Hello,

We are a start-up developing a walking aid that shows people their direction through the hand. We need a waist-worn hand guide: a powered device that moves a grip, held in the right fist, about a level plane. We want five units a year, the first for user trials this season. We will change details between units.

At neutral the grip should sit 200 to 300 mm ahead of the vest. It must shift at least 40 mm in any direction within half a second. At neutral we need 3 N lasting and 15 N for a moment, whichever way it pushes. It must never push harder than 45 N. A resting hand weighs on it with 5 N, and someone who stumbles may lean on it with 50 N. Nothing may tie the hand to it, and the free hand must reach a stop switch.

It mounts on the front spine of our camera support vest, to the right of it. The spine's face looks 22° left of straight ahead. Its groove takes a 60° dovetail, 10 mm at the neck, 22 mm at the back and 12 mm high, open at the top. The flange beside the groove is 66 mm wide and 2.5 mm thick. Wearers should fit and remove the guide without tools. It may weigh 1.6 kg.

Power is 12 V from a supply limited to 5 A, and the guide may draw 34 W. Commands come from a computer by USB. Trials are indoors, dry, at 10 to 35 °C. We film them from above and must see the mechanism move.

Parts and outside work should stay below €2,000 a unit. A small prototype workshop will build it, with one fitter and no budget for moulds or dies.

Regards

The designer's answer:

**What the hand asks of the guide**

Three cases size the guide.

- Cue: 15 N briefly and 3 N lasting at neutral, in the weakest direction.
- Lean: 50 N down on the grip, at the furthest reach.
- Side push: the guide's own force at mid-grip, which bends the grip's pivot.

Five units a year without moulds means cut sheet, prints and simple machining. The €2,000 aim rules out special gearboxes and milled links.

**Moving a grip in a plane with two motors**

| Layout | At the brief's limits | Verdict |
|---|---|---|
| Two-link arm, motor at the elbow | 15 N sideways at 160 mm needs 2.4 N m at one shoulder; a motor and its cable ride on the arm | Leaves a 2.5 N m servo almost no margin |
| Crossed slides | Two rails of over 80 mm travel, held out in front of the wearer | Heavy, and they hide the motion |
| Five-bar linkage | Both motors stay on the frame and share the force | Chosen |

The shoulders stand 60 mm apart, so the 42 mm link discs clear each other by 18 mm. Inner links are 110 mm long and outer links 130 mm. With the inner links splayed 42°, the grip sits 160 mm ahead of the shoulders.

The grip can move 50 mm any way from there. Drawn back 50 mm, the outer links stand 137° apart. The controller keeps them between 40° and 140°, away from the poses where they line up.

**Torque at the shoulders**

In neutral each outer link pushes on a lever of 110 mm × sin 85° = 109.6 mm. The outer links cross at 106°.

| Need in the weakest direction | Torque needed | Servo gives |
|---|---|---|
| 15 N briefly | 15 / sin 106° × 0.1096 = 1.7 N m | 2.5 N m |
| 3 N lasting | 0.34 N m | 0.5 N m |

A bought bus servo with gearbox, encoder and driver does this directly. At 330°/s (5.76 rad/s) the grip moves at 5.76 × 0.1096 = 0.63 m/s or more without load, so no outside gearing is needed.

Leverage grows as the links straighten. At full servo torque the grip could reach an estimated 220 N in the poses that the controller allows, and more beyond them. The controller therefore sets both torque limits in every cycle to hold the grip to 37 N. That still allows the full 2.5 N m in neutral, where the sideways push is 36 N. The servos wake at 0.28 N m.

**Carrying a leaning hand past the servos**

Straight ahead, the controller allows 231 mm of reach. A 50 N lean there must not go through the servo shafts. The top plate reaches into each inner link, and a thin ball bearing round each drive hub sits 28 mm below it. The two act as a couple: 50 × 231 / 28 / 2 = 206 N at each hub, against a static rating of 840 N. The bearing's acetal housing stands on the servo case and is screwed to the back plate.

Between the shoulders and the gussets the top plate has no side windows. They would save 3 g, but leave only 59 mm of its width, and a lean could bring an estimated 14 to 32 MPa to their corners. Acrylic bears that briefly, not lastingly, and a stumble would leave a laser-cut corner too little margin. As it is, 108 mm carry the load. Even if the plate alone took the whole lean in bending, it would see 50 × 231 / (108 × 6² / 6) = 18 MPa there, and further back the gussets help.

**Links that film can see through**

| Sheet | For | Against |
|---|---|---|
| Clear acrylic | Laser-cuts to clean edges, cements, cheap | Creeps and crazes under lasting stress |
| Polycarbonate | Tougher | Chars under the laser |
| Aluminium | Stiffer | Hides the joints |

Acrylic wins, and the joints are built round its weakness.

Half the lean puts 25 N × 130 mm = 3.25 N m on an elbow. Two 4 mm bearings back to back in a single plate would each see 3250 / 4 = 812 N, against 350 N allowed. So the inner link is a fork, 38 mm high, with bearing centres 36 mm apart: 3250 / 36 = 90 N. A 10 mm spacer block stands in a mortise in each side, which keeps the fork from scissoring.

The outer plate alone would see 3250 / 90 mm³ = 36 MPa at its elbow bore. A cemented rib and two rings raise the section to about 370 mm³, and the stress drops to 9 MPa.

An aluminium sleeve runs between the inner races at each shoulder and elbow, so the pivot nuts clamp only metal.

**The tip, where room is short**

The outer plates lap with 2.5 mm between them. Each holds two bearings back to back. A 37 N push at mid-grip gives 37 × 55.6 / 2 / 4 = 257 N on each, and an estimated 280 N in the worst pose, of 350 N. The M4 bolt sees 37 × 47.3 / 6.28 = 279 MPa where it enters the bearings, so it is grade 10.9 with a plain shank there.

**Holding on to the vest**

A dovetail rail slides down the spine until a stop screw lands on its top edge. The guide therefore stays on with the knob loose. The knob then draws a rocking bar onto the flange. At 1 N m the M6 stud pulls about 1 / (0.2 × 0.006) = 830 N, and about 440 N of it reaches the flange.

An aluminium wedge takes up the 22°. Its four M4 screws pass through metal sleeves in the back plate to steel nut bars. At 2500 N each the joint opens at 4 × 2500 × 10 mm = 100 N m, and a lean brings 50 × 283 mm = 14 N m.

**Pieces, materials and processes**

| Pieces | Material | Process and what it asks |
|---|---|---|
| Link plates, stiffeners, spacer blocks, ribs, rings, top plate, back plate, gussets | Acrylic, 2 to 10 mm | Laser; bearing and sleeve seats reamed |
| Hub bearing housings | Acetal | Laser, milled, bored |
| Drive hubs | PETG | Printed; bearing seat turned with the pilot bore |
| Cradle, board bracket, grip halves | PETG | Printed; servo slots milled afterwards |
| Pivot and wedge sleeves, knob, guide boss | Aluminium | Turned |
| Waist plate, rail, wedge | Aluminium | Milled, black anodised |
| Collar | Stainless steel | Turned, tapped |
| Clamp bar, nut bars | Mild steel | Laser, tapped |
| Rings under the hub screws | Stainless steel | Laser |
| Clamp spring | Stainless steel | Coiled |
| Hub board | FR4 | Etched, soldered |

Servos, bearings, USB adapter, plugs and screws are bought.

**Power, stop and leads**

Both servos stalled draw 2 × 1.4 A = 2.8 A, or 33.6 W. A hub board at the wearer's left carries a 2.5 A fuse that bears this for the seconds of a stall, protection against a reversed supply and a rocker that cuts both motors. These parts are specified but not drawn, and have to be before release. All four leads stay on the frame, so no wire crosses a moving joint.

**Putting it together**

1. Cement the links and rings, bond in the pivot sleeves with epoxy, and press in the pivot bearings once all has cured.
2. Join wedge, back plate and gussets.
3. Screw the servos into the cradle, then add hubs, housings, servo plugs and board. Fit this unit loosely to the back plate.
4. Add the lower link plates, top plate, outer links with grip, and upper link plates.
5. Tighten the cradle and housings now that the pivots have lined them up.
6. Add the waist plate and plug the leads into the hub board and adapter.

Taking off the waist plate gives access to the wedge screws. Screws that need locking have polyamide patches, because liquid threadlocker crazes acrylic.

**Check against the brief**

| Target | Verdict |
|---|---|
| Grip 200 to 300 mm ahead of the vest | Met: about 250 mm |
| 40 mm shift any way | Met: 50 mm |
| Within half a second | To be tested with a hand on the grip |
| 3 N lasting, 15 N briefly at neutral | Met: 4.4 N and 22 N |
| Never above 45 N | Missed: 37 N by control, but 220 N or more if that fails; needs the coupling described below, then a test with a spring balance |
| 5 N resting, 50 N leaning | Both to be tested at the top plate, which sees an estimated 18 MPa under a lean |
| Nothing ties the hand; stop in reach | Open grip: met; reach to the rocker to be tested on wearers once it is drawn |
| Vest fit, no tools | Dovetail made to the given sizes; to be tested on the vest |
| 1.6 kg | Met: 1.2 to 1.4 kg, estimated |
| 12 V, 34 W, USB | Met: 33.6 W from the 12 V supply |
| Indoors, dry, 10 to 35 °C | To be tested for servo heat |
| Mechanism visible from above | Met: clear plates |
| €2,000 | Not costed: parts and outside work have still to be priced; served by laser-cut sheet, bought servos and one link plate used four times |
| Details changing, no moulds | Met: no piece needs a mould or die |
| First unit this season, five a year, one fitter | Not shown: the fitter's hours and the time for the cures below have to be worked out |

Two weak spots stay open, and both must be cured.

- The force limit depends on software. The grip's neck needs a coupling that bears the 50 N lean, yet lets go sideways below 45 N in every pose, and earlier if it adds height: at 45 N the tip bearings already see an estimated 280 × 45 / 37 = 341 N of 350 N. Its release force has to be tested.
- The elbows have no stops. Switched off, one can swing past straight and must be drawn back by the grip before the servos wake: near straight, even 0.28 N m could push harder than 45 N, and only the coupling would limit it. Each elbow needs a stop at 175° between inner and outer link, where its controlled range ends. With both elbows at their stops, 0.28 N m from each servo could still pull with about 58 N, so the coupling is needed there too.

The model that follows still has the rigid neck and no elbow stops. Both hold up its release: no wearer should try the guide before they are put right.

design.py (build123d, millimetres) builds the pieces and their assembly, and ends with product, the parts list, where each made piece names the folder of its shop programs. Its other words: bodies: what moves as one, the first standing still; joins: how the copies of a body hold; joints: a tree, each at 0 in the pose drawn; after: joints that move first; holds_by: the pair that keeps a setting, or hand, or load; flexible: thin and springy; stops: copies that meet at the end of a range; loops: pins that close a linkage; springs: their two ends; cables: drawn only; order: each copy with the way it comes from, and how far; show: about six seconds of the product at work; stands: false if it is held, hung or bolted down; mounted: what a wall, door or bench holds; comes_out: pulls right out; carries: the load of its use; yearly: how many are made in a year; spec: the ratings, loads, sizes and flows of such a product; drives: what moves each axis; tools: tool points with their payload. Part 1 of 2:

FILE: design.py
"""Waist-worn five-bar hand guide: two bus servos move a grip in a level plane through clear acrylic links."""
import math

from build123d import *


# Linkage. +x points to the wearer; the far shoulder lies at +y.
BASE, INNER, OUTER = 60, 110, 130
SPLAY, SPLAY_RANGE = 42, (-25, 75)  # inner links from straight ahead, outward
ELBOW_RANGE = (175, 40)  # between inner and outer link
# The controller also keeps the outer links 40 to 140 degrees apart: both shoulders at 65 would line them up, both at -25 would cross the forks.
# In neutral the grip gives 4 to 7 N lasting and 22 to 36 N at stall, and it covers a circle of 100 mm.
# The leverage grows with reach, to 220 N at stall. So the controller sets both servos by torque_limits(), which holds the grip to GRIP_FORCE in every pose.
STALL, GRIP_FORCE = 2.5, 37  # N m and N; the servos wake with 0.28 N m, the least of these limits, and keep it until the controller writes another
MID = 107.5  # middle plane of the forks
THICK, THIN, HEAVY = 6, 3, 10  # cast acrylic sheets, measured and picked: the 6 mm one from 5.8 to 6, the others within 0.2
LINK_W, DISC_D, FORK_FACE = 23, 42, 19
FORK_GAP = 2 * (FORK_FACE - THICK - THIN)
DISC_R = 17
DISC_HOLES = [(DISC_R, 0), (0, DISC_R), (-DISC_R, 0), (0, -DISC_R)]
DISC_SCREWS = DISC_HOLES[1:]
EAR_W = 8  # ears of the upper stiffener, under the disc screws
BLOCK_AT, BLOCK_L, BLOCK_PITCH = 62.5, 40, 27
FORK_SCREWS = [(BLOCK_AT + s * BLOCK_PITCH / 2, 0) for s in (-1, 1)]
BLOCK_H = 2 * (FORK_FACE - THICK)  # cut to suit the sheet, so that every fork is equally high
TENON_PLAY, RELIEF_R = 0.15, 1  # the block stands in a mortise of each stiffener, which keeps the fork from scissoring
RIB_W, RIB_END = 14, 100
RIB_SCREWS = [(OUTER * k / 3, 0) for k in (1, 2)]

# Pivots: M4 bolts in F604ZZ flanged bearings
PIVOT, PIVOT_HOLE, PIVOT_WASHER = 4, 4.1, (9, 4.3, 0.8)
BEARING_D, BEARING_W, FLANGE_D, FLANGE_T, RACE_D = 12, 4, 13.5, 1, 6
SEAT, LEAD_IN = 11.97, 0.3  # up to 0.03 tight, 7 MPa in the acrylic; the pivot bolts trap the flanges
RING_D, ELBOW_RING_T = 18, 2  # the rings are cemented on, and lengthen the sleeve's seat to 18 at a shoulder and 16 at an elbow
FORK_OUT = FORK_FACE + FLANGE_T
FORK_IN = FORK_OUT - BEARING_W
# At the tip each outer plate has two bearings back to back: GRIP_FORCE at mid-grip puts up to 280 N on each, of the 350 N that it bears, and 280 MPa on the bolt
SHIM_D, TIP_SHIM, WASHER_T = 8, 0.5, PIVOT_WASHER[2]  # the shim bears on the inner races only
LAP = 2 * FLANGE_T + TIP_SHIM
TIP_OUT = LAP / 2 + THICK + FLANGE_T
# A sleeve runs from race to race in each fork, so that the nut's 1.5 N m clamps only metal
SLEEVE_D, SLEEVE_PLAY, SLEEVE_COLLAR, SLEEVE_NOSE, CORE_HOLE = 8, 0.05, 11, 1, 12.4
SLEEVE_STEP = LAP / 2 + THICK + ELBOW_RING_T
TIP_SLOT = (0.8, 1.5)  # a blade in this slot holds a shoulder bolt while its nut is tightened

# Holes and heads
CLEAR = {2: 2.4, 2.5: 2.9, 3: 3.4, 4: 4.5, 5: 5.5, 6: 6.6}
FITTED = 3.1  # holes of the M3 bolts that carry the servo's torque in shear
PITCH = {2: 0.4, 2.5: 0.45, 3: 0.5, 4: 0.7, 5: 0.8, 6: 1}
HEXAGON, BOLT_HEAD = {2.5: 5, 3: 5.5, 4: 7}, {3: 2, 4: 2.8}
NUT_H, FORK_WASHER_T = {2.5: 2, 3: 2.4, 4: 3.2}, 3
CAP_D = {2: 3.8, 2.5: 4.5, 3: 5.5, 4: 7, 5: 8.5}
BUTTON_D = {4: 7.6, 6: 10.5}
KEY = {2: 1.5, 2.5: 2, 3: 2.5, 4: 3, 5: 4, 6: 5}
SINK = {3: 6.72, 4: 8.96, 5: 11.2}  # ISO 10642
CROSS_SINK = 6.3  # ISO 7046 M3
# Every torque is given above the running torque of the screw's locking patch, which is read before the head seats.

# Frame
BACK_X, FRAME_W, BACK_H = 42, 130, 67
REAR_X = BACK_X + HEAVY
NOSE_X, NOSE_W, WING_X = -20, 96, 5.5
DECK = MID + SLEEVE_STEP - 2 * THICK
TOP_PITCH = 30
TOP_SCREWS = [(BACK_X + HEAVY / 2, TOP_PITCH * (k - 1.5)) for k in range(4)]
WINDOW_R, WINDOW_REAR, WINDOW_SIDE = 2.5, 40, 42
DIAMOND = [(1, 0), (22, -21), (WINDOW_REAR, -3), (WINDOW_REAR, 3), (22, 21)]
REAR_WINDOW = [(25, 24.5), (WINDOW_REAR, 9.5), (WINDOW_REAR, WINDOW_SIDE), (25, WINDOW_SIDE)]
# No side windows between shoulders and gussets: a leaning hand bends the plate there, with up to 18 MPa
GUSSET_Y, GUSSET_L = 56.5, 33
GUSSET_H, GUSSET_NOSE = 30, 17
GUSSET_TOP_X, GUSSET_DROPS = (13.5, 24.5), (10, 22)
WING_SCREWS = [(x, s * GUSSET_Y) for s in (1, -1) for x in GUSSET_TOP_X]
GUSSET_SCREWS = [(s * GUSSET_Y, DECK - drop) for s in (1, -1) for drop in GUSSET_DROPS]
M3_TAP, TOP_TAP = 11.5, 15.5  # thread depths in the sheets' edges

# Servo: Dynamixel MX-28 case and horn
SERVO_Z, SERVO_FRONT, SERVO_L, SERVO_W, SERVO_H = 40, -11, 50.6, 24.6, 33
LUG_W, LUG_T, LUG_FROM, LUG_TO, LUG_Y = 35.6, 3, -7, 35, 15
LUG_X = [-2.5 + 11 * k for k in range(4)]
# Four screws on washers clamp each servo to the cradle with 340 N each (0.17 N m): 15 MPa on the plastic, and 7 N m by friction
LUG_HOLE, LUG_WASHER = 2.7, (6, 2.7, 0.5)
SERVO_SCREWS = [(x, s * LUG_Y) for s in (1, -1) for x in (LUG_X[0], LUG_X[-1])]
FOOT_SCREWS = [(x, -LUG_Y) for x in LUG_X[1:3]]
BELLY_W, BELLY_TO, BELLY_H = 22, 28, 2.5  # a push fit in the cradle's milled slot, which keys the case against its torque (5 MPa at stall)
HORN_D, HORN_T, HORN_TOP, HORN_R, SHAFT_D, HORN_PILOT = 22, 3.5, 37.5, 8, 8, 2
PORT_X, PORT_Z, PORT_DEPTH = 20, 26, 4  # bus sockets in both sides

# Hub bearing: 6705ZZ, 840 N static
THIN_BORE, THIN_D, THIN_W, THIN_RACES = 25, 32, 4, (27.3, 29.7)

# Drive hub
HUB_T, HUB_POCKET = 5, 1.5
HUB_SEAT, HUB_SHOULDER, HUB_EDGE = THIN_BORE + 0.02, 27, 0.4  # turned in one chucking with the pilot bore
HUB_BORE, HUB_WEB, HUB_WELL = SHAFT_D + 0.1, 4, 21.5
HUB_Z = SERVO_Z + HORN_TOP
HUB_H = MID - FORK_FACE - HUB_Z
HORN_HOLES = [(HORN_R * math.cos(math.radians(a)), HORN_R * math.sin(math.radians(a))) for a in range(0, 360, 45)]
# Eight screws in clearance holes clamp the hub to the horn through a steel ring, with 350 N each (0.14 N m): 12 MPa on the plastic, and 5.6 N m by friction
HORN_RING, HORN_RING_HOLE = (21, 10, 1), 2.2
PRINT_PLAY = 0.3

# Hub steady: holds the hub's ball bearing. With the top plate it takes the hand's tilting moment as a couple, up to 200 N, with under 0.01 N m of drag.
# It stands on the servo's case and is bolted to its upper lugs, so that the hand's weight too goes past the servo's shaft
STEADY_Z, STEADY_T, STEADY_D, STEADY_W, STEADY_PITCH = SERVO_Z + SERVO_H, 9, 37, 22, 14
STEADY_SEAT, STEADY_BORE = THIN_D - 0.03, 30
STEADY_FLOOR = HORN_TOP - SERVO_H  # bored to the measured height of the horn's face
STEADY_RELIEF, STEADY_TAP_Z, STEADY_R = 3, 5.5, 1.5
STEADY_LUGS = [(LUG_X[-1], s * LUG_Y) for s in (1, -1)]
STEADY_SCREWS = [(s * BASE / 2 + t * STEADY_PITCH / 2, STEADY_Z + STEADY_TAP_Z) for s in (1, -1) for t in (1, -1)]

# Cradle and board bracket
FLOOR_T, FLOOR_X, FLOOR_W = 5, -9.5, 96
TRUSS_W, TRUSS_X, TRUSS_BAR = 18, 5, 3
KEYWAY_END, KEYWAY_R = BELLY_TO + 1, 3  # the slot for a servo's belly
CRADLE_HOLES = [(x, s * BASE / 2 + y) for s in (1, -1) for x, y in SERVO_SCREWS] + [(x, y - BASE / 2) for x, y in FOOT_SCREWS]
EAR_X, EAR_IN, EAR_OUT, EAR_H, EAR_NUT = 30.5, 53, 62.5, 22.5, 5.5
EAR_SCREWS = [(s * (EAR_IN + EAR_OUT) / 2, SERVO_Z + z) for s in (1, -1) for z in (4.5, 17)]
WALL_Y, WALL_T, WALL_L, WALL_H, WALL_POCKET = -57, 8, 49, 62, 4
FOOT_L, FOOT_T, FOOT_W = 24, 5, 8  # reaches under the cradle

# Hub board, in its own plane: x to the wearer, y up
BOARD_X, BOARD_Z, BOARD_L, BOARD_H, BOARD_T, BOARD_R = 5.5, 31, 48, 57, 1.6, 2
BOARD_HOLES = [(x, y) for x in (-20.5, 20.5) for y in (-25, 25)]
SPACER_L = 6
ADAPTER_Y, ADAPTER_L, ADAPTER_W, ADAPTER_H = 8, 48, 18, 15  # U2D2 case
ADAPTER_HOLES = [(x, ADAPTER_Y + y) for x in (-21, 21) for y in (-6, 6)]
ADAPTER_WALL, ADAPTER_FLOOR, ADAPTER_ROOM = 1.4, 4.5, (38, 15, 4)
RIVET_D, RIVET_HOLE, RIVET_HEAD, RIVET_BARB = 2.1, 2.2, (4, 1.2), (2.9, 2)  # push rivets in the plain holes of its case
POLE, PLUG_T, PLUG_H, SOCKET_H, SOCKET_FLOOR, SOCKET_WALL = 2.5, 2.6, 7.1, 6, 1, 0.6  # JST EH: 3.8 thick, 8.1 high when plugged
ADAPTER_PORT = (14, ADAPTER_Y + (ADAPTER_W - PLUG_T) / 2 - SOCKET_WALL)
ADAPTER_TTL = (8, ADAPTER_Y - 4)
BUS_SOCKETS, TTL_SOCKETS = [(15.5, -6), (15.5, -13)], [(3, -6), (3, -13)]
WIRE, PLUG_GRIP = 1.4, 0.02

# Grip, from the top of its neck downward: height; y and length of the finger side; y and length of the palm side
GRIP_TURN, GRIP_L, GRIP_R = -12, 93, (6, 10)
GRIP_ROWS = [(-4, -13, 42, 17, 20), (-33, -13.5, 39, 16.5, 21), (-63, -13.5, 35, 15, 24), (-GRIP_L, -13.5, 38, 16, 26)]
NECK_D, NECK_H, DOME_R, GRIP_EDGE = 20, 5, 34, 3
GRIP_BOLT, GRIP_SLEEVE = 12, (6, 4.2)  # the tip bolt's head is caught this far down, and bears on a steel spacer
GRIP_SCREWS = [(y, z) for z in (-20, -84) for y in (-8.5, 9)]
GRIP_JAW, GRIP_SLOT, GRIP_POCKET = 8, 5.2, 3.2
GRIP_DOWELS, DOWEL_D, DOWEL_L = (-21, -86), 3, 10
GRIP_ROOM = (-26, -78, 20, 13)  # hollow: from, to, width, depth

# Waist plate, in its own plane: x to the knob, y up
VEST_AT, VEST_TURN, VEST_T, VEST_EDGE = (82, -65.5, 57), 22, 8, 0.5
VEST_TOP, VEST_CORNER, VEST_END, VEST_R = 41.5, (58.5, 31), 65, (40, 20)  # the left half mirrors the right
RAIL_PITCH = 21.5
RAIL_SCREWS = [(0, RAIL_PITCH * (k - 1.5)) for k in range(4)]
RAIL_L, RAIL_NECK, RAIL_BACK, RAIL_T = 76, 10, 22, 12  # 60 degree dovetail for the groove of the vest's spine, all below its top end
RAIL_ANGLE, RAIL_LEAD = 60, 3
RAIL_HOLE = (2, 2, 9)  # in its top end: across, deep, behind the plate
RAIL_FLANK = (RAIL_BACK - RAIL_NECK) / 2 * math.tan(math.radians(RAIL_ANGLE))
# The spine's flange, 66 wide and 2.5 thick and centred on the rail, slides on the plate's rear face: all screw heads there are sunk
RAIL_STOP = (0, 24)  # the stop screw's head lands on the spine's top edge and carries the weight
KNOB_AT, BOSS_AT = (38, 15), (38, -23)
COLLAR_D, COLLAR_T, COLLAR_R = 38, 5, 15
SPIGOT_D, SPIGOT_L, SPIGOT_PLAY = 12, 3, 0.05
COLLAR_SCREWS = [(COLLAR_R * math.cos(math.radians(a)), COLLAR_R * math.sin(math.radians(a))) for a in range(45, 360, 90)]
KNOB_D, KNOB_T, KNOB_EDGE, STEM_D, STEM_L, KNOB_TAP = 38, 8, 1, 16, 12, 13
KNURL_TEETH, KNURL_ANGLE, KNURL_DEPTH = 72, 30, 0.3
BOSS_D, BOSS_T, TURNED_EDGE = 20, 6, 0.5
BAR_W, BAR_T, BAR_TOP, BAR_BOTTOM = 26, 6, 35, -32
BAR_WINDOW = (20, 10)  # lightens it, midway between stud and guide screw
# The slide's lock: the bar rocks on its heel, and its inner 8 mm pinch the spine's 2.5 mm flange against the plate, with 440 N at 1 N m on the knob
HEEL_AT, BAR_GAP, BAR_OPEN, BAR_LEAD = (8.5, KNOB_AT[1]), 2.2, 1.5, 1.5
SPRING_D, SPRING_WIRE, SPRING_COILS, SPRING_FREE = 8.4, 0.7, 4, 14  # opens the bar as the knob is loosened
SPRING_L = VEST_T - SPIGOT_L + BAR_GAP
WEDGE_Y, WEDGE_Z, WEDGE_W, WEDGE_H = -BASE / 2, 57.5, 45, 35  # joins frame and waist plate
WEDGE_PITCH, WEDGE_SEAT, WEDGE_BORE = (34, 20), 3, 8  # its screws go in from the rear
# At 2 N m each screw clamps wedge, sleeve and nut bar, all metal, with 2500 N: the joint opens at 100 N m, and a leaning hand brings 14.
# The sleeves are faced to the measured sheet, and shorten by 0.015 under the screws, which nips the acrylic with 5 MPa
WEDGE_SLEEVE, WEDGE_SLEEVE_HOLE = (7, 4.2, HEAVY), 7.2
WEDGE_SCREWS = [(s * WEDGE_PITCH[0] / 2, t * WEDGE_PITCH[1] / 2) for s in (-1, 1) for t in (-1, 1)]
# Two dowels, pressed into the wedge, locate the back plate; one jig reams both pieces
WEDGE_DOWELS, WEDGE_DOWEL, DOWEL_PROUD = [(s * WEDGE_PITCH[0] / 2, 0) for s in (-1, 1)], (4, 16), 9
DOWEL_PRESS, DOWEL_SLIP = WEDGE_DOWEL[0] - 0.02, WEDGE_DOWEL[0] + 0.03
NUT_BAR = (8, 32, 6)  # one each side of the near servo; a leaning hand presses the acrylic on it with 7 MPa
WEDGE_TAP, VEST_BOLTS = 9.5, [(x, WEDGE_Z - VEST_AT[2]) for x in (-46, -33)]
WEDGE_T = VEST_AT[0] - REAR_X - (WEDGE_Y - VEST_AT[1]) * math.tan(math.radians(VEST_TURN))

# Places
FLIP = Rot(180, 0, 0)
ELBOW_X, ELBOW_Y = -INNER * math.cos(math.radians(SPLAY)), BASE / 2 + INNER * math.sin(math.radians(SPLAY))
CLOSE = math.degrees(math.asin(ELBOW_Y / OUTER))
ELBOW = 180 - SPLAY - CLOSE
TIP_X = ELBOW_X - OUTER * math.cos(math.radians(CLOSE))
SIDES = (1, -1)
SERVOS = [Pos(0, s * BASE / 2, SERVO_Z) for s in SIDES]
SHOULDERS = [Location((0, s * BASE / 2, MID), (0, 0, 180 - s * SPLAY)) for s in SIDES]
ELBOWS = [Location((ELBOW_X, s * ELBOW_Y, MID), (0, 0, 180 + s * CLOSE)) * Rot(90 - 90 * s, 0, 0) for s in SIDES]
OUTERS = [elbow * Pos(0, 0, LAP / 2) for elbow in ELBOWS]
TIP = Location((TIP_X, 0, MID), (0, 0, GRIP_TURN))
GRIP = TIP * Pos(0, 0, -TIP_OUT - WASHER_T)
BACK = Plane.YZ.offset(BACK_X).location
BOARD = Plane((BOARD_X, WALL_Y - SPACER_L, BOARD_Z), (1, 0, 0), (0, -1, 0)).location
VEST = Pos(*VEST_AT) * Rot(0, 0, VEST_TURN - 90) * Rot(90, 0, 0)
BAR = VEST * Pos(KNOB_AT[0], 0, -VEST_T - BAR_GAP - BAR_T)
WEDGE = Pos(REAR_X, WEDGE_Y, WEDGE_Z)
BELOW = (Align.CENTER, Align.CENTER, Align.MAX)
ABOVE = (Align.CENTER, Align.CENTER, Align.MIN)


def torque_limits(far, near):
    """N m that the controller writes to the far and the near servo in each cycle, from their splays. Pushing or pulling, the outer links then add up to GRIP_FORCE at most."""
    inners = [Vector(-math.cos(math.radians(splay)), s * math.sin(math.radians(splay))) * INNER for s, splay in zip(SIDES, (far, near))]
    span = Vector(0, BASE) + inners[0] - inners[1]
    ahead = Vector(-span.Y, span.X).normalized() * math.sqrt(OUTER ** 2 - span.length ** 2 / 4)
    outers = [(ahead - span * s / 2) / OUTER for s in SIDES]
    thrust = GRIP_FORCE / max((outers[0] + outers[1] * s).length for s in SIDES)
    return [min(STALL, thrust * inner.cross(outer).length / 1000) for inner, outer in zip(inners, outers)]


def tapped(d, depth):
    """The room of a blind tapped hole, downward from z = 0: thread, two pitches of core hole, drill point."""
    core, bottom = (d - PITCH[d]) / 2, depth + 2 * PITCH[d]
    with BuildPart() as room:
        with BuildSketch(Plane.XZ):
            Polygon((0, 0), (0, -bottom - 0.6 * core), (core, -bottom), (core, -depth), (d / 2, -depth), (d / 2, 0), align=None)
        revolve(axis=Axis.Z)
    return room.part


# Links

def make_link_plate():
    """Main plate of an inner link, outer face up."""
    with BuildPart() as plate:
        with BuildSketch():
            with Locations((INNER / 2, 0)):
                SlotCenterToCenter(INNER, LINK_W)
            Circle(DISC_D / 2)
        extrude(amount=THICK)
        with Locations(Plane.XY.offset(THICK)):
            with Locations((0, 0), (INNER, 0)):
                CounterSinkHole(SEAT / 2, BEARING_D / 2 + LEAD_IN, counter_sink_angle=90)
            with Locations(*DISC_HOLES):
                Hole(FITTED / 2)
            with Locations(*FORK_SCREWS):
                Hole(CLEAR[3] / 2)
    return plate.part


def make_stiffener(ears=False):
    """Second layer of an inner link's plate, cemented to it."""
    with BuildPart() as strip:
        with BuildSketch():
            with Locations((INNER / 2, 0)):
                SlotCenterToCenter(INNER, LINK_W)
            if ears:
                SlotCenterToCenter(2 * DISC_R, EAR_W, rotation=90)
                with Locations((-DISC_R / 2, 0)):
                    SlotCenterToCenter(DISC_R, EAR_W)
            with Locations((BLOCK_AT, 0)):
                Rectangle(BLOCK_L + TENON_PLAY, HEAVY + TENON_PLAY, mode=Mode.SUBTRACT)
                with GridLocations(BLOCK_L - RELIEF_R, HEAVY - RELIEF_R, 2, 2):
                    Circle(RELIEF_R, mode=Mode.SUBTRACT)
        extrude(amount=THIN)
        with Locations((0, 0), (INNER, 0)):
            Hole(CORE_HOLE / 2)
        if ears:
            with Locations(*DISC_SCREWS):
                Hole(CLEAR[3] / 2)
    return strip.part


def make_upper_stiffener():
    return make_stiffener(ears=True)


def make_lower_stiffener():
    return make_stiffener()


def make_spacer_block():
    with BuildPart() as block:
        with BuildSketch():
            Rectangle(BLOCK_L, BLOCK_H)
        extrude(amount=HEAVY)
        with Locations(Plane.XZ), Locations((0, HEAVY / 2)), GridLocations(BLOCK_PITCH, 0, 2, 1):
            Hole(CLEAR[3] / 2)
    return block.part


def make_outer_plate():
    with BuildPart() as plate:
        with BuildSketch():
            with Locations((OUTER / 2, 0)):
                SlotCenterToCenter(OUTER, LINK_W)
        extrude(amount=THICK)
        with Locations(Plane.XY.offset(THICK)):
            CounterSinkHole(SLEEVE_D / 2, SLEEVE_D / 2 + LEAD_IN, counter_sink_angle=90)
            with Locations(*RIB_SCREWS):
                CounterSinkHole(CLEAR[3] / 2, CROSS_SINK / 2, counter_sink_angle=90)
        with Locations(Pos(OUTER, 0, THICK), Pos(OUTER, 0) * FLIP):
            CounterSinkHole(SEAT / 2, BEARING_D / 2 + LEAD_IN, counter_sink_angle=90)
    return plate.part


def make_outer_rib():
    with BuildPart() as rib:
        with BuildSketch():
            with Locations(((RIB_END - RIB_W / 2) / 2, 0)):
                SlotCenterToCenter(RIB_END - RIB_W / 2, RIB_W)
        extrude(amount=THICK)
        with Locations(Plane.XY.offset(THICK)):
            CounterSinkHole(SLEEVE_D / 2, SLEEVE_D / 2 + LEAD_IN, counter_sink_angle=90)
        with Locations(*RIB_SCREWS):
            Hole(CLEAR[3] / 2)
    return rib.part


def make_ring(outside, bore, thickness, lead_in=0):
    with BuildPart() as ring:
        Cylinder(outside / 2, thickness, align=ABOVE)
        Hole(bore / 2)
        if lead_in:
            chamfer(ring.edges().group_by(Axis.Z)[-1].sort_by(SortBy.RADIUS)[0], lead_in)
    return ring.part


def make_shoulder_ring():
    return make_ring(RING_D, SLEEVE_D, THICK, LEAD_IN)


def make_elbow_ring():
    return make_ring(RING_D, SLEEVE_D, ELBOW_RING_T, LEAD_IN)


def make_pivot_sleeve():
    """Its middle on z = 0, its collar upward; both noses bear on the inner races only."""
    bore, nose, seat, collar, end = PIVOT_HOLE / 2, RACE_D / 2, (SLEEVE_D - SLEEVE_PLAY) / 2, SLEEVE_COLLAR / 2, FORK_IN
    with BuildPart() as sleeve:
        with BuildSketch(Plane.XZ):
            Polygon((bore, -end), (nose, -end), (seat, SLEEVE_NOSE - end), (seat, SLEEVE_STEP), (collar, SLEEVE_STEP), (collar, end - collar + nose), (nose, end), (bore, end), align=None)
        revolve(axis=Axis.Z)
    return sleeve.part


def make_drive_hub():
    """Its lower face on the horn, centred by the horn's pilot; three fitted bolts centre the link on it."""
    with BuildPart() as hub:
        Cylinder(HUB_SEAT / 2, THIN_W, align=ABOVE)
        with Locations((0, 0, THIN_W)):
            Cylinder(HUB_SHOULDER / 2, HUB_H - THIN_W, align=ABOVE)
        with Locations((0, 0, HUB_H)):
            Cylinder(DISC_D / 2, HUB_T, align=BELOW)
            CounterBoreHole(HUB_BORE / 2, HUB_WELL / 2, HUB_H - HUB_WEB)
        chamfer(hub.edges().group_by(Axis.Z)[0], HUB_EDGE)
        with Locations(*HORN_HOLES):
            Hole(HORN_RING_HOLE / 2)
        with Locations(*DISC_SCREWS):
            Hole(FITTED / 2)
        with BuildSketch(Plane.XY.offset(HUB_H - HUB_T)):
            with PolarLocations(DISC_R, len(DISC_SCREWS), start_angle=90, angular_range=270):
                RegularPolygon((HEXAGON[3] + PRINT_PLAY) / 2, 6, major_radius=False, rotation=30)
        extrude(amount=HUB_POCKET, mode=Mode.SUBTRACT)
    return hub.part


def make_horn_ring():
    with BuildPart() as ring:
        add(make_ring(*HORN_RING))
        with Locations(*HORN_HOLES):
            Hole(HORN_RING_HOLE / 2)
    return ring.part


def make_hub_steady():
    """Its eye on z, its underside on the servo, its foot against the back plate."""
    with BuildPart() as steady:
        with BuildSketch() as outline:
            Circle(STEADY_D / 2)
            Rectangle(LUG_TO, STEADY_D, align=(Align.MIN, Align.CENTER))
            Rectangle(BACK_X, STEADY_W, align=(Align.MIN, Align.CENTER))
            fillet(outline.vertices().filter_by_position(Axis.X, LUG_TO - 1, LUG_TO + 1), STEADY_R)
        extrude(amount=STEADY_T)
        with Locations((LUG_FROM, 0)):
            Box(STEADY_D, STEADY_D, STEADY_RELIEF, align=(Align.MAX, Align.CENTER, Align.MIN), mode=Mode.SUBTRACT)
        with Locations(Plane.XY.offset(STEADY_T)):
            CounterBoreHole(STEADY_BORE / 2, STEADY_SEAT / 2, STEADY_T - STEADY_FLOOR)
            CounterSinkHole(STEADY_BORE / 2, STEADY_SEAT / 2 + LEAD_IN, counter_sink_angle=90)
            with Locations(*STEADY_LUGS):
                Hole(CLEAR[2.5] / 2)
        with Locations(*[Pos(BACK_X, s * STEADY_PITCH / 2, STEADY_TAP_Z) * Rot(0, 90, 0) for s in SIDES]):
            add(tapped(3, M3_TAP), mode=Mode.SUBTRACT)
    return steady.part


def make_rear_grip():
    """The half toward the wearer, its seam on x = 0."""
    with BuildPart() as half:
        for z, near, fingers, far, palm in GRIP_ROWS:
            with BuildSketch(Plane.XY.offset(z)) as section:
                Polygon((-fingers / 2, near), (fingers / 2, near), (palm / 2, far), (-palm / 2, far), align=None)
                fillet(section.vertices().group_by(Axis.Y)[0], GRIP_R[0])
                fillet(section.vertices().group_by(Axis.Y)[-1], GRIP_R[1])
        loft()
        with BuildSketch(Plane.XZ):
            with BuildLine():
                crown = CenterArc((0, 1 - NECK_H - DOME_R), DOME_R, 0, 90)
                Polyline(crown @ 1, (0, -GRIP_L - 1), (DOME_R, -GRIP_L - 1), crown @ 0)
            make_face()
        revolve(axis=Axis.Z, mode=Mode.INTERSECT)
        fillet(half.faces().filter_by(GeomType.SPHERE).sort_by(SortBy.AREA)[-1].outer_wire().edges().filter_by(lambda e: e.bounding_box().max.Z < -NECK_H), GRIP_EDGE)
        fillet(half.faces().sort_by(Axis.Z)[0].edges(), GRIP_EDGE)
        Cylinder(NECK_D / 2, 2 * NECK_H, align=BELOW)
        chamfer(half.faces().sort_by(Axis.Z)[-1].edges(), 0.5)
        split(bisect_by=Plane.YZ)
        Cylinder((GRIP_SLEEVE[0] + 0.1) / 2, GRIP_BOLT, align=BELOW, mode=Mode.SUBTRACT)
        with BuildSketch(Plane.XY.offset(-GRIP_BOLT)):
            RegularPolygon((HEXAGON[4] + PRINT_PLAY) / 2, 6, major_radius=False)
        extrude(amount=-BOLT_HEAD[4] - PRINT_PLAY, mode=Mode.SUBTRACT)
        top, bottom, width, depth = GRIP_ROOM
        with BuildSketch(Plane.XY.offset(top)):
            Polygon((0, -width / 2), (depth - width / 2, -width / 2), (depth, 0), (depth - width / 2, width / 2), (0, width / 2), align=None)
        extrude(amount=bottom - top, mode=Mode.SUBTRACT)
        with Locations(Plane.YZ):
            with Locations(*GRIP_SCREWS):
                Hole(CLEAR[2.5] / 2)
            with Locations(*[(0, z) for z in GRIP_DOWELS]):
                Hole((DOWEL_D + 0.2) / 2, DOWEL_L / 2 + PRINT_PLAY)
        with BuildSketch(Plane.YZ.offset(GRIP_JAW)):
            with Locations(*[(y + math.copysign(NECK_D / 2 - GRIP_POCKET, y), z) for y, z in GRIP_SCREWS]):
                Rectangle(NECK_D, GRIP_SLOT)
        extrude(amount=DOME_R, mode=Mode.SUBTRACT)
    return half.part


def make_front_grip():
    with BuildPart() as half:
        add(make_rear_grip())
        mirror(about=Plane.YZ, mode=Mode.REPLACE)
    return half.part


# Frame

def make_top_plate():
    side = [(NOSE_X, NOSE_W / 2), (WING_X, NOSE_W / 2), (WING_X, FRAME_W / 2), (REAR_X, FRAME_W / 2)]
    with BuildPart() as plate:
        with BuildSketch() as outline:
            Polygon(*[(x, -y) for x, y in side], *side[::-1], align=None)
            fillet(outline.vertices().group_by(Axis.X)[-1], 3)
            fillet(outline.vertices().filter_by(lambda v: v.X < BACK_X), 6)
        extrude(amount=THICK)
        with BuildSketch() as windows:
            Polygon(*REAR_WINDOW, align=None)
            mirror(about=Plane.XZ)
            Polygon(*DIAMOND, align=None)
            fillet(windows.vertices(), WINDOW_R)
        extrude(amount=THICK, dir=(0, 0, 1), mode=Mode.SUBTRACT)
        with Locations(Plane.XY.offset(THICK)), GridLocations(0, BASE, 1, 2):
            CounterSinkHole(SLEEVE_D / 2, SLEEVE_D / 2 + LEAD_IN, counter_sink_angle=90)
        with Locations(*TOP_SCREWS):
            Hole(CLEAR[3] / 2)
        with Locations(Plane.XY.offset(THICK)), Locations(*WING_SCREWS):
            CounterSinkHole(CLEAR[3] / 2, CROSS_SINK / 2, counter_sink_angle=90)
    return plate.part


def make_back_plate():
    """x across the frame, y up from the floor, front face on z = 0."""
    with BuildPart() as plate:
        with BuildSketch() as outline:
            with Locations((0, DECK - BACK_H / 2)):
                Rectangle(FRAME_W, BACK_H)
            fillet(outline.vertices().group_by(Axis.Y)[0], 2)
        extrude(amount=HEAVY)
        with Locations(*EAR_SCREWS, *GUSSET_SCREWS, *STEADY_SCREWS):
            Hole(CLEAR[3] / 2)
        with Locations((WEDGE_Y, WEDGE_Z, HEAVY)):
            with Locations(*WEDGE_SCREWS):
                Hole(WEDGE_SLEEVE_HOLE / 2)
            with Locations(*WEDGE_DOWELS):
                CounterSinkHole(DOWEL_SLIP / 2, DOWEL_SLIP / 2 + LEAD_IN, counter_sink_angle=90)
        with Locations(*[Pos(y, DECK, HEAVY / 2) * Rot(-90, 0, 0) for _, y in TOP_SCREWS]):
            add(tapped(3, TOP_TAP), mode=Mode.SUBTRACT)
    return plate.part


def make_gusset():
    """Its square corner at the origin."""
    with BuildPart() as gusset:
        with BuildSketch():
            Polygon((0, 0), (-GUSSET_L, 0), (-GUSSET_L, -GUSSET_NOSE), (-GUSSET_L / 2, -GUSSET_H), (0, -GUSSET_H), align=None)
        extrude(amount=HEAVY)
        with Locations(*[Pos(x - BACK_X, 0, HEAVY / 2) * Rot(-90, 0, 0) for x in GUSSET_TOP_X], *[Pos(0, -drop, HEAVY / 2) * Rot(0, 90, 0) for drop in GUSSET_DROPS]):
            add(tapped(3, M3_TAP), mode=Mode.SUBTRACT)
    return gusset.part


def make_cradle():
    """Carries both servos on a trussed floor, whose top is z = 0."""
    half, lean = TRUSS_W / 2, TRUSS_BAR / math.sqrt(2)
    bay = half + lean + TRUSS_BAR / 2
    with BuildPart() as cradle:
        with BuildSketch():
            with Locations((BACK_X, 0)):
                Rectangle(BACK_X - FLOOR_X, FLOOR_W, align=(Align.MAX, Align.CENTER))
                Rectangle(BACK_X - EAR_X, 2 * EAR_OUT, align=(Align.MAX, Align.CENTER))
            with Locations(*[(KEYWAY_END, s * BASE / 2) for s in SIDES]):
                RectangleRounded(SERVO_L, BELLY_W, KEYWAY_R, align=(Align.MAX, Align.CENTER), mode=Mode.SUBTRACT)
            notch = TRUSS_X - lean - FLOOR_X
            Polygon((FLOOR_X, -notch), (TRUSS_X - lean, 0), (FLOOR_X, notch), align=None, mode=Mode.SUBTRACT)
            for x, angles in ((TRUSS_X, (0, 90, 270)), (TRUSS_X + 2 * bay, (90, 180, 270))):
                for angle in angles:
                    reach = half if angle % 180 else bay - TRUSS_BAR / 2
                    wide = min(reach - lean, half)
                    with Locations(Pos(x, 0) * Rot(0, 0, angle)):
                        Polygon((lean, 0), (reach, -wide), (reach, wide), align=None, mode=Mode.SUBTRACT)
        extrude(amount=-FLOOR_T)
        with Locations(*CRADLE_HOLES):
            Hole(LUG_HOLE / 2)
        with Locations(*[((EAR_X + BACK_X) / 2, s * (EAR_IN + EAR_OUT) / 2) for s in SIDES]):
            Box(BACK_X - EAR_X, EAR_OUT - EAR_IN, EAR_H, align=ABOVE)
        with Locations(Plane.YZ.offset(EAR_X)), Locations(*[(y, z - SERVO_Z) for y, z in EAR_SCREWS]):
            Hole(CLEAR[3] / 2, BACK_X - EAR_X)
        with BuildSketch(Plane.YZ.offset(EAR_X)):
            with Locations(*[(y, z - SERVO_Z) for y, z in EAR_SCREWS]):
                RegularPolygon((HEXAGON[3] + PRINT_PLAY) / 2, 6, major_radius=False, rotation=30)
        extrude(amount=EAR_NUT, mode=Mode.SUBTRACT)
    return cradle.part


def make_board_bracket():
    """In the board's directions, its outer face on z = 0."""
    foot = ((LUG_X[1] + LUG_X[2]) / 2 - BOARD_X, SERVO_Z - FLOOR_T - BOARD_Z)
    with BuildPart() as bracket:
        with BuildSketch():
            RectangleRounded(WALL_L, WALL_H, 2)
            with Locations((0, 15), (0, -14)):
                RectangleRounded(28, 16, 4, mode=Mode.SUBTRACT)
        extrude(amount=-WALL_T)
        with Locations((*foot, -WALL_T)):
            Box(FOOT_L, FOOT_T, FOOT_W, align=(Align.CENTER, Align.MAX, Align.MAX))
        with Locations(*[Pos(x, y, -WALL_T) * FLIP for x, y in BOARD_HOLES]):
            CounterBoreHole(CLEAR[3] / 2, 3.1, WALL_POCKET)
        with BuildSketch(Plane.XZ.offset(-foot[1])):
            with Locations(*[(x - BOARD_X, WALL_Y + BASE / 2 - y) for x, y in FOOT_SCREWS]):
                Circle(CLEAR[2.5] / 2)
        extrude(amount=FOOT_T, mode=Mode.SUBTRACT)
    return bracket.part


def make_hub_board():
    with BuildPart() as board:
        with BuildSketch():
            RectangleRounded(BOARD_L, BOARD_H, BOARD_R)
        extrude(amount=BOARD_T)
        with Locations(*BOARD_HOLES):
            Hole(3.2 / 2)
        with Locations(*ADAPTER_HOLES):
            Hole(RIVET_HOLE / 2)
    return board.part


# Waist plate

def make_waist_plate():
    """Front face on z = 0."""
    x, y = VEST_CORNER
    with BuildPart() as plate:
        with BuildSketch() as outline:
            Polygon((VEST_END, 0), (x, y), (0, VEST_TOP), (-x, y), (-VEST_END, 0), (-x, -y), (0, -VEST_TOP), (x, -y), align=None)
            tips = outline.vertices().filter_by(lambda v: abs(v.X * v.Y) < 1)
            fillet(outline.vertices().filter_by(lambda v: abs(v.X * v.Y) > 1), VEST_R[1])
            fillet(outline.vertices().filter_by(lambda v: tuple(v) in [tuple(t) for t in tips]), VEST_R[0])
        extrude(amount=-VEST_T)
        chamfer(plate.faces().filter_by(Plane.XY).edges(), VEST_EDGE)
        with Locations(*RAIL_SCREWS):
            CounterSinkHole(CLEAR[4] / 2, SINK[4] / 2, counter_sink_angle=90)
        with Locations(*[Pos(x, y, -VEST_T) * FLIP for x, y in VEST_BOLTS]):
            CounterSinkHole(CLEAR[5] / 2, SINK[5] / 2, counter_sink_angle=90)
        with Locations(BOSS_AT):
            Hole(5 / 2)
        with Locations(KNOB_AT):
            CounterSinkHole(SPIGOT_D / 2, SPIGOT_D / 2 + LEAD_IN, counter_sink_angle=90)
            with Locations(*[Pos(x, y, -VEST_T) * FLIP for x, y in COLLAR_SCREWS]):
                CounterSinkHole(CLEAR[3] / 2, SINK[3] / 2, counter_sink_angle=90)
    return plate.part


def make_wedge():
    """Its square face on x = 0; the slanted one bears on the waist plate."""
    rise = WEDGE_W / 2 * math.tan(math.radians(VEST_TURN))
    with BuildPart() as wedge:
        with BuildSketch():
            Polygon((0, WEDGE_W / 2), (0, -WEDGE_W / 2), (WEDGE_T + rise, -WEDGE_W / 2), (WEDGE_T - rise, WEDGE_W / 2), align=None)
        extrude(amount=WEDGE_H / 2, both=True)
        with Locations(Plane.YZ.offset(WEDGE_T + rise)), Locations(*WEDGE_SCREWS):
            CounterBoreHole(CLEAR[4] / 2, WEDGE_BORE / 2, WEDGE_T + rise - WEDGE_SEAT)
        with Locations(*[Pos(0, y, z) * Rot(0, -90, 0) for y, z in WEDGE_DOWELS]):
            CounterSinkHole(DOWEL_PRESS / 2, DOWEL_PRESS / 2 + LEAD_IN, counter_sink_angle=90)
        with Locations(*[WEDGE.inverse() * VEST * Pos(x, y) * FLIP for x, y in VEST_BOLTS]):
            add(tapped(5, WEDGE_TAP), mode=Mode.SUBTRACT)
    return wedge.part


def make_wedge_sleeve():
    return make_ring(*WEDGE_SLEEVE)


def make_nut_bar():
    with BuildPart() as bar:
        with BuildSketch():
            RectangleRounded(*NUT_BAR[:2], 1)
        extrude(amount=NUT_BAR[2])
        with GridLocations(0, WEDGE_PITCH[1], 1, 2):
            Hole(4 / 2)
    return bar.part


def make_spine_rail():
    """Along y, its narrow face on z = 0; the lower corners are cut off to find the groove."""
    with BuildPart() as rail:
        with BuildSketch(Plane.XZ):
            side = [(RAIL_NECK / 2, 0), (RAIL_BACK / 2, -RAIL_FLANK), (RAIL_BACK / 2, -RAIL_T)]
            Polygon(*[(-x, z) for x, z in side], *side[::-1], align=None)
        extrude(amount=RAIL_L / 2, both=True)
        with BuildSketch() as outline:
            Rectangle(RAIL_BACK, RAIL_L)
            chamfer(outline.vertices().group_by(Axis.Y)[0], RAIL_LEAD)
        extrude(amount=-RAIL_T, mode=Mode.INTERSECT)
        with Locations(*RAIL_SCREWS):
            Hole(4 / 2)
        with Locations(RAIL_STOP):
            Hole(5 / 2)
        with Locations(Pos(0, RAIL_L / 2, -RAIL_HOLE[2]) * Rot(-90, 0, 0)):
            Hole(RAIL_HOLE[0] / 2, RAIL_HOLE[1])
            with Locations((0, 0, -RAIL_HOLE[1])):
                Cone(0, RAIL_HOLE[0] / 2, 0.3 * RAIL_HOLE[0], align=BELOW, mode=Mode.SUBTRACT)
    return rail.part


def make_collar():
    with BuildPart() as collar:
        Cylinder(COLLAR_D / 2, COLLAR_T, align=ABOVE)
        Cylinder((SPIGOT_D - SPIGOT_PLAY) / 2, SPIGOT_L, align=BELOW)
        chamfer(collar.edges().group_by(Axis.Z)[0] + collar.edges().group_by(Axis.Z)[-1], TURNED_EDGE)
        Hole(CLEAR[6] / 2)
        with Locations(*COLLAR_SCREWS):
            Hole(3 / 2)
    return collar.part


def make_knob():
    """Its stem bears on z = 0."""
    with BuildPart() as knob:
        with Locations((0, 0, STEM_L)):
            Cylinder(KNOB_D / 2, KNOB_T, align=ABOVE)
        chamfer(knob.edges().filter_by(GeomType.CIRCLE), KNOB_EDGE)
        Cylinder(STEM_D / 2, STEM_L, align=ABOVE)
        chamfer(knob.edges().group_by(Axis.Z)[0], TURNED_EDGE)
        fillet(knob.edges().filter_by(GeomType.CIRCLE).filter_by_position(Axis.Z, STEM_L, STEM_L).sort_by(SortBy.RADIUS)[0], KNOB_EDGE)
        with Locations(FLIP):
            add(tapped(6, KNOB_TAP), mode=Mode.SUBTRACT)
        for hand in SIDES:
            with PolarLocations(KNOB_D / 2, KNURL_TEETH), Locations(Pos(0, 0, STEM_L + KNOB_T / 2) * Rot(hand * KNURL_ANGLE, 0, 45)):
                Box(KNURL_DEPTH * math.sqrt(2), KNURL_DEPTH * math.sqrt(2), KNOB_T + 2, mode=Mode.SUBTRACT)
    return knob.part


def make_guide_boss():
    with BuildPart() as boss:
        Cylinder(BOSS_D / 2, BOSS_T, align=ABOVE)
        chamfer(boss.edges().group_by(Axis.Z)[-1], TURNED_EDGE)
        Hole(CLEAR[5] / 2)
    return boss.part


def make_clamp_bar():
    with BuildPart() as bar:
        with BuildSketch():
            with Locations((0, (BAR_TOP + BAR_BOTTOM) / 2)):
                RectangleRounded(BAR_W, BAR_TOP - BAR_BOTTOM, 3)
            with Locations((0, (KNOB_AT[1] + BOSS_AT[1]) / 2)):
                RectangleRounded(*BAR_WINDOW, 3, rotation=90, mode=Mode.SUBTRACT)
        extrude(amount=BAR_T)
        with BuildSketch(Plane.YZ):
            Polygon((BAR_BOTTOM, BAR_T - BAR_LEAD), (BAR_BOTTOM + BAR_LEAD, BAR_T), (BAR_BOTTOM, BAR_T), align=None)
        extrude(amount=BAR_W / 2, both=True, mode=Mode.SUBTRACT)
        with Locations((0, KNOB_AT[1])):
            Hole(6 / 2)
        with Locations(HEEL_AT):
            Hole(4 / 2)
        with Locations((0, BOSS_AT[1])):
            Hole(CLEAR[5] / 2)  # slides on the guide screw's end
    return bar.part


def make_clamp_spring():
    return make_ring(SPRING_D, SPRING_D - 2 * SPRING_WIRE, SPRING_L)


# Bought units

def plug_section(poles, wall=0.0):
    """A bus plug across its poles, with the cut corners that key it; with a wall, its socket's outside."""
    with BuildSketch() as section:
        Rectangle(poles * POLE + 1.3 + 2 * wall, PLUG_T + 2 * wall)
        if wall < SOCKET_WALL:
            chamfer(section.vertices().group_by(Axis.Y)[0], 0.8)
    return section.sketch


def make_plug(poles):
    with BuildPart() as plug:
        extrude(plug_section(poles, PLUG_GRIP), PLUG_H)
        with Locations((0, 0, PLUG_H)):
            Box(poles * POLE + 2, PLUG_T + 2 * SOCKET_WALL, PLUG_H + SOCKET_FLOOR - SOCKET_H, align=BELOW)
    return plug.part


def make_socket(poles):
    with BuildPart() as socket:
        extrude(plug_section(poles, SOCKET_WALL), SOCKET_H)
        extrude(Pos(0, 0, SOCKET_FLOOR) * plug_section(poles), SOCKET_H, mode=Mode.SUBTRACT)
    return socket.part


def servo_port(side):
    """The floor of a servo's bus socket, z pointing out of the case, its key downward."""
    return Pos(PORT_X, side * (SERVO_W / 2 - PORT_DEPTH), PORT_Z) * Rot(0, 0, 90 + 90 * side) * Rot(90, 0, 0)


def make_servo_case():
    """Output axis on z, lower lugs on z = 0."""
    with BuildPart() as case:
        with BuildSketch() as outline:
            with Locations((SERVO_FRONT + SERVO_L / 2, 0)):
                RectangleRounded(SERVO_L, SERVO_W, 2.5)
        extrude(amount=SERVO_H)
        for z in (7, 25.5):  # seams of the three shells
            with BuildSketch(Plane.XY.offset(z)):
                add(outline.sketch)
                offset(outline.sketch, -0.3, mode=Mode.SUBTRACT)
            extrude(amount=0.3, mode=Mode.SUBTRACT)
        for z in (0, SERVO_H - LUG_T):
            with BuildSketch(Plane.XY.offset(z)) as lugs:
                with Locations(((LUG_FROM + LUG_TO) / 2, 0)):
                    Rectangle(LUG_TO - LUG_FROM, LUG_W)
                chamfer(lugs.vertices(), 2)
            extrude(amount=LUG_T)
        with BuildSketch():
            with Locations(((SERVO_FRONT + 1 + BELLY_TO) / 2, 0)):
                RectangleRounded(BELLY_TO - SERVO_FRONT - 1, BELLY_W, 2)
        extrude(amount=-BELLY_H)
        chamfer(case.edges().group_by(Axis.Z)[0], LEAD_IN)
        with Locations(*[(x, s * LUG_Y) for s in SIDES for x in LUG_X]):
            Hole(LUG_HOLE / 2)
        with Locations((0, 0, SERVO_H)):
            Cylinder(HORN_D / 2 - 2, HORN_TOP - HORN_T - SERVO_H - 0.1, align=ABOVE)
            Hole((SHAFT_D + 0.05) / 2, 10)
        for s in SIDES:
            extrude(servo_port(s) * plug_section(4), PORT_DEPTH, mode=Mode.SUBTRACT)
    return case.part


def make_servo_horn():
    """Output shaft and horn, its face on z = 0."""
    with BuildPart() as horn:
        Cylinder(HORN_D / 2, HORN_T, align=BELOW)
        with Locations((0, 0, HORN_PILOT)):
            Cylinder(SHAFT_D / 2, HORN_PILOT + HORN_TOP - SERVO_H + 9.9, align=BELOW)
        with Locations(*HORN_HOLES):
            Hole(2 / 2)
    return horn.part

def make_adapter():
    """USB to bus adapter in its clear case, in the board's directions."""
    with BuildPart() as case:
        with BuildSketch() as outline:
            with Locations((0, ADAPTER_Y)):
                RectangleRounded(ADAPTER_L, ADAPTER_W, 2)
        extrude(amount=ADAPTER_H)
        fillet(case.edges().group_by(Axis.Z)[-1], 1)
        with BuildSketch(Plane.XY.offset(5)):
            add(outline.sketch)
            offset(outline.sketch, -0.3, mode=Mode.SUBTRACT)
        extrude(amount=0.4, mode=Mode.SUBTRACT)
        extrude(Pos(*ADAPTER_PORT, ADAPTER_H - SOCKET_H) * plug_section(4, SOCKET_WALL), SOCKET_H, mode=Mode.SUBTRACT)
        for at in (ADAPTER_TTL, (-12, ADAPTER_TTL[1])):
            extrude(Pos(*at, ADAPTER_H - SOCKET_H + SOCKET_FLOOR) * plug_section(3), SOCKET_H, mode=Mode.SUBTRACT)
        with Locations((-ADAPTER_L / 2, ADAPTER_Y, 8)):
            Box(11, 7.5, 2.5, mode=Mode.SUBTRACT)  # micro USB socket
        with Locations(*ADAPTER_HOLES):
            Cylinder(RIVET_HOLE / 2, ADAPTER_WALL, align=ABOVE, mode=Mode.SUBTRACT)
            with Locations((0, 0, ADAPTER_WALL)):
                Cylinder(RIVET_BARB[0] / 2 + PRINT_PLAY, RIVET_BARB[1] + PRINT_PLAY, align=ABOVE, mode=Mode.SUBTRACT)
        with Locations((0, ADAPTER_Y, ADAPTER_FLOOR)):
            Box(*ADAPTER_ROOM, align=ABOVE, mode=Mode.SUBTRACT)
    return case.part


def make_adapter_rivet():
    """A push rivet with its legs spread, its head under z = 0."""
    grip, (head, head_t), (barb, barb_l) = BOARD_T + ADAPTER_WALL, RIVET_HEAD, RIVET_BARB
    with BuildPart() as rivet:
        with BuildSketch(Plane.XZ):
            Polygon((0, -head_t), (head / 2, -head_t), (head / 2, 0), (RIVET_D / 2, 0), (RIVET_D / 2, grip), (barb / 2, grip), (RIVET_D / 3, grip + barb_l), (0, grip + barb_l), align=None)
        revolve(axis=Axis.Z)
        Box(barb - RIVET_D, barb, grip + barb_l, align=ABOVE, mode=Mode.SUBTRACT)
    return rivet.part


def make_adapter_board():
    with BuildPart() as board:
        Box(*ADAPTER_ROOM[:2], BOARD_T, align=ABOVE)
        with Locations((0, 0, BOARD_T)), GridLocations(11, 0, 3, 1):
            Box(6, 7, 1.5, align=ABOVE)
    return board.part


def make_bearing_outer():
    """Outer ring with its shields, the flange standing on z = 0."""
    with BuildPart() as ring:
        Cylinder(BEARING_D / 2, BEARING_W - FLANGE_T, align=BELOW)
        Cylinder(FLANGE_D / 2, FLANGE_T, align=ABOVE)
        chamfer(ring.edges().group_by(Axis.Z)[0] + ring.edges().group_by(Axis.Z)[-1], 0.2)
        with Locations((0, 0, FLANGE_T), (0, 0, FLANGE_T - BEARING_W)):
            Hole(10.4 / 2, 0.3)
        Hole((RACE_D + 0.05) / 2)
    return ring.part


def make_bearing_inner():
    with BuildPart() as ring:
        with Locations((0, 0, FLANGE_T)):
            Cylinder(RACE_D / 2, BEARING_W, align=BELOW)
        Hole(PIVOT / 2)
    return ring.part


def make_hub_bearing_outer():
    """Outer ring with its shields, standing on z = 0."""
    with BuildPart() as ring:
        Cylinder(THIN_D / 2, THIN_W, align=ABOVE)
        chamfer(ring.edges().filter_by(GeomType.CIRCLE), 0.2)
        with Locations((0, 0, 0), (0, 0, THIN_W)):
            Hole(THIN_RACES[1] / 2, 0.3)
        Hole((THIN_RACES[0] + 0.05) / 2)
    return ring.part


def make_hub_bearing_inner():
    return make_ring(THIN_RACES[0], THIN_BORE, THIN_W)


def make_screw(d, length, head, recess="key", slotted_tip=False):
    """head: cap, pan, low pan, button, flat (ISO 10642), cross flat (ISO 7046) or hexagon. recess: key, cross, slot or none."""
    with BuildPart() as screw:
        Cylinder(d / 2, length, align=BELOW)
        chamfer(screw.edges().group_by(Axis.Z)[0], 0.6 * PITCH[d])
        if "flat" in head:
            top, across = 0, SINK[d] if head == "flat" else CROSS_SINK
            Cone(d / 2, across / 2, (across - d) / 2, align=BELOW)
        elif head == "hexagon":
            top, across = BOLT_HEAD[d], HEXAGON[d]
            add(hexagon(across, top))
        else:
            top, across, edge = {"cap": (d, CAP_D.get(d), d / 10), "pan": (2.4, 5.6, 1.3), "low pan": (1.8, 5.6, 0.9), "button": (0.55 * d, BUTTON_D.get(d), 0.45 * d)}[head]
            Cylinder(across / 2, top, align=ABOVE)
            fillet(screw.edges().group_by(Axis.Z)[-1], edge)
        with BuildSketch(Plane.XY.offset(top)):
            if recess == "key":
                RegularPolygon(KEY[d] * (1 if head == "cap" else 0.8) / 2, 6, major_radius=False)
            elif recess == "slot":
                Rectangle(1.5 * across, 0.27 * d)
            else:
                Rectangle(d, 0.7)
                Rectangle(0.7, d)
        if recess != "none":
            extrude(amount=-0.4 * d if recess != "slot" else -0.3 * d, mode=Mode.SUBTRACT)
        if slotted_tip:
            with Locations((0, 0, -length)):
                Box(2 * d, *TIP_SLOT, align=ABOVE, mode=Mode.SUBTRACT)
    return screw.part


def hexagon(flats, height):
    with BuildPart() as prism:
        with BuildSketch():
            RegularPolygon(flats / 2, 6, major_radius=False)
        extrude(amount=height)
        with BuildSketch(Plane.XZ):
            rim, drop = 0.6 * flats, 0.06 * flats
            Polygon((0, 0), (flats / 2 - 0.05, 0), (rim, drop), (rim, height - drop), (flats / 2 - 0.05, height), (0, height), align=None)
        revolve(axis=Axis.Z, mode=Mode.INTERSECT)
    return prism.part


def make_nut(d, height=None, bore=None):
    with BuildPart() as nut:
        add(hexagon(HEXAGON[d], height or NUT_H[d]))
        Hole((bore or d) / 2)
    return nut.part


def make_dowel(d, length):
    with BuildPart() as dowel:
        Cylinder(d / 2, length, align=ABOVE)
        chamfer(dowel.edges().filter_by(GeomType.CIRCLE), 0.3)
    return dowel.part


def up(z):
    return Pos(0, 0, z)


def down(z):
    return FLIP * Pos(0, 0, z)


LUGS = [servo * Pos(*at) for servo in SERVOS for at in SERVO_SCREWS]
FOOT_LUGS = [SERVOS[1] * Pos(*at) for at in FOOT_SCREWS]
TOP_LUGS = [servo * Pos(*at, SERVO_H) for servo in SERVOS for at in STEADY_LUGS]
LUG_SEATS = [lug * down(FLOOR_T) for lug in LUGS] + [lug * down(FLOOR_T + FOOT_T) for lug in FOOT_LUGS] + [lug * up(STEADY_T) for lug in TOP_LUGS]
HUBS = [link * up(HUB_Z - MID) for link in SHOULDERS]
HUB_POSTS = [link * Rot(0, 0, angle) * Pos(DISC_R, 0) * Rot(0, 0, 30) for link in SHOULDERS for angle in (90, 180, 270)]
BEARINGS = [link * Pos(x, 0) * face(FORK_FACE) for link in SHOULDERS for x in (0, INNER) for face in (down, up)] + [link * Pos(OUTER, 0, THICK / 2) * face(THICK / 2) for link in OUTERS for face in (up, down)]
ADAPTER = BOARD * up(BOARD_T)
BUS_PLUGS = [ADAPTER * Pos(*ADAPTER_PORT, ADAPTER_H - SOCKET_H + SOCKET_FLOOR), *[ADAPTER * Pos(*at, SOCKET_FLOOR) for at in BUS_SOCKETS]]
SERVO_PLUGS = [SERVOS[1] * servo_port(-1), SERVOS[1] * servo_port(1), SERVOS[0] * servo_port(-1)]
TTL_PLUGS = [ADAPTER * Pos(*ADAPTER_TTL, ADAPTER_H - SOCKET_H + SOCKET_FLOOR), ADAPTER * Pos(*TTL_SOCKETS[0], SOCKET_FLOOR)]

if __name__ == "__main__":
    gusset, case, horn, hub = make_gusset(), make_servo_case(), make_servo_horn(), make_drive_hub()
    link_plate, lower_stiffener, upper_stiffener = make_link_plate(), make_lower_stiffener(), make_upper_stiffener()
    block, outer_plate, outer_rib, dowel = make_spacer_block(), make_outer_plate(), make_outer_rib(), make_dowel(DOWEL_D, DOWEL_L)
    shoulder_ring, elbow_ring, sleeve = make_shoulder_ring(), make_elbow_ring(), make_pivot_sleeve()
    steady, nut_bar, rivet, horn_screw = make_hub_steady(), make_nut_bar(), make_adapter_rivet(), make_screw(2, 8, "cap")
    horn_ring, hub_outer, hub_inner = make_horn_ring(), make_hub_bearing_outer(), make_hub_bearing_inner()
    wedge_sleeve, wedge_dowel, lug_washer, lug_screw = make_wedge_sleeve(), make_dowel(*WEDGE_DOWEL), make_ring(*LUG_WASHER), make_screw(2.5, 16, "cap")
    bearing_outer, bearing_inner, washer = make_bearing_outer(), make_bearing_inner(), make_ring(*PIVOT_WASHER)
    thin_shim, fork_washer = make_ring(SHIM_D, PIVOT, TIP_SHIM), make_ring(8, 3.2, FORK_WASHER_T)
    small_nut, nut, pivot_nut, spacer = make_nut(2.5), make_nut(3), make_nut(4), make_nut(3, SPACER_L, 3.2)
    servo_screw, foot_screw, grip_screw = make_screw(2.5, 12, "cap"), make_screw(2.5, 16, "cap"), make_screw(2.5, 20, "cap")
    frame_screw, flat_screw, fork_screw = make_screw(3, 20, "cap"), make_screw(3, 16, "cross flat", "cross"), make_screw(3, 45, "cap")
    slotted_screw, pan_screw, board_screw = make_screw(3, 12, "low pan", "slot"), make_screw(3, 12, "pan", "cross"), make_screw(3, 20, "pan", "cross")
    hub_bolt = make_screw(3, 14, "hexagon", "none")
    collar_screw, rail_screw, wedge_screw, vest_bolt = make_screw(3, 12, "flat"), make_screw(4, 16, "flat"), make_screw(4, 20, "cap"), make_screw(5, 16, "flat")
    bus_plug, ttl_plug, bus_socket, ttl_socket = make_plug(4), make_plug(3), make_socket(4), make_socket(3)
    servo_plug = make_plug(4)
    assembly = Compound(children=[
        BACK * make_back_plate(),  # Back plate-1
        up(DECK) * make_top_plate(),  # Top plate-1
        *[Pos(BACK_X, s * GUSSET_Y + HEAVY / 2, DECK) * Rot(90, 0, 0) * gusset for s in SIDES],  # Gusset
        *[Pos(x, y, DECK + THICK) * frame_screw for x, y in TOP_SCREWS],  # Top screw
        *[Pos(x, y, DECK + THICK) * flat_screw for x, y in WING_SCREWS],  # Wing screw
        *[BACK * Pos(y, z, HEAVY) * frame_screw for y, z in GUSSET_SCREWS],  # Gusset screw
        up(SERVO_Z) * make_cradle(),  # Cradle-1
        *[BACK * Pos(y, z, HEAVY) * frame_screw for y, z in EAR_SCREWS],  # Ear screw
        *[BACK * Pos(y, z) * down(BACK_X - EAR_X - EAR_NUT) * Rot(0, 0, 30) * nut for y, z in EAR_SCREWS],  # Ear nut
        *[servo * case for servo in SERVOS],  # Servo
        *[place * horn for place in HUBS],  # Servo horn
        *[seat * lug_washer for seat in LUG_SEATS],  # Servo washer
        *[lug * down(FLOOR_T + LUG_WASHER[2]) * servo_screw for lug in LUGS],  # Servo screw
        *[lug * up(LUG_T) * small_nut for lug in LUGS + FOOT_LUGS],  # Servo nut
        *[Pos(0, s * BASE / 2, STEADY_Z) * steady for s in SIDES],  # Hub steady
        *[lug * up(STEADY_T + LUG_WASHER[2]) * lug_screw for lug in TOP_LUGS],  # Lug screw
        *[lug * down(LUG_T) * small_nut for lug in TOP_LUGS],  # Servo nut
        *[BACK * Pos(y, z, HEAVY) * frame_screw for y, z in STEADY_SCREWS],  # Steady screw
        *[place * hub_outer for place in HUBS],  # Hub bearing outer ring
        *[place * hub_inner for place in HUBS],  # Hub bearing inner ring
        *[place * hub for place in HUBS],  # Drive hub
        *[place * up(HUB_WEB) * horn_ring for place in HUBS],  # Horn ring
        *[place * Pos(x, y, HUB_WEB + HORN_RING[2]) * horn_screw for place in HUBS for x, y in HORN_HOLES],  # Horn screw
        *[post * down(FORK_FACE + HUB_T - HUB_POCKET) * hub_bolt for post in HUB_POSTS],  # Hub bolt
        *[post * up(THICK - FORK_FACE) * nut for post in HUB_POSTS],  # Hub nut
        *[link * face(FORK_FACE - THICK) * link_plate for link in SHOULDERS for face in (down, up)],  # Link plate
        *[link * down(FORK_GAP / 2) * lower_stiffener for link in SHOULDERS],  # Lower stiffener
        *[link * Pos(BLOCK_AT, HEAVY / 2) * Rot(90, 0, 0) * block for link in SHOULDERS],  # Spacer block
        *[link * up(FORK_GAP / 2) * upper_stiffener for link in SHOULDERS],  # Upper stiffener
        *[link * Pos(*at) * down(FORK_FACE) * fork_washer for link in SHOULDERS for at in FORK_SCREWS],  # Fork washer
        *[link * Pos(*at) * down(FORK_FACE + FORK_WASHER_T) * fork_screw for link in SHOULDERS for at in FORK_SCREWS],  # Fork screw
        *[link * Pos(*at, FORK_FACE) * nut for link in SHOULDERS for at in FORK_SCREWS],  # Fork nut
        *[post * up(FORK_FACE) * slotted_screw for post in HUB_POSTS[:3]],  # Slotted disc screw
        *[post * up(FORK_FACE) * pan_screw for post in HUB_POSTS[3:]],  # Disc screw
        *[post * up(FORK_GAP / 2 - NUT_H[3]) * nut for post in HUB_POSTS],  # Disc nut
        *[link * outer_plate for link in OUTERS],  # Outer plate
        *[link * up(-THICK) * outer_rib for link in OUTERS],  # Outer rib
        *[link * Pos(*at, THICK) * flat_screw for link in OUTERS for at in RIB_SCREWS],  # Rib screw
        *[link * Pos(*at) * down(THICK) * nut for link in OUTERS for at in RIB_SCREWS],  # Rib nut
        *[place * bearing_outer for place in BEARINGS],  # Bearing outer ring
        *[place * bearing_inner for place in BEARINGS],  # Bearing inner ring
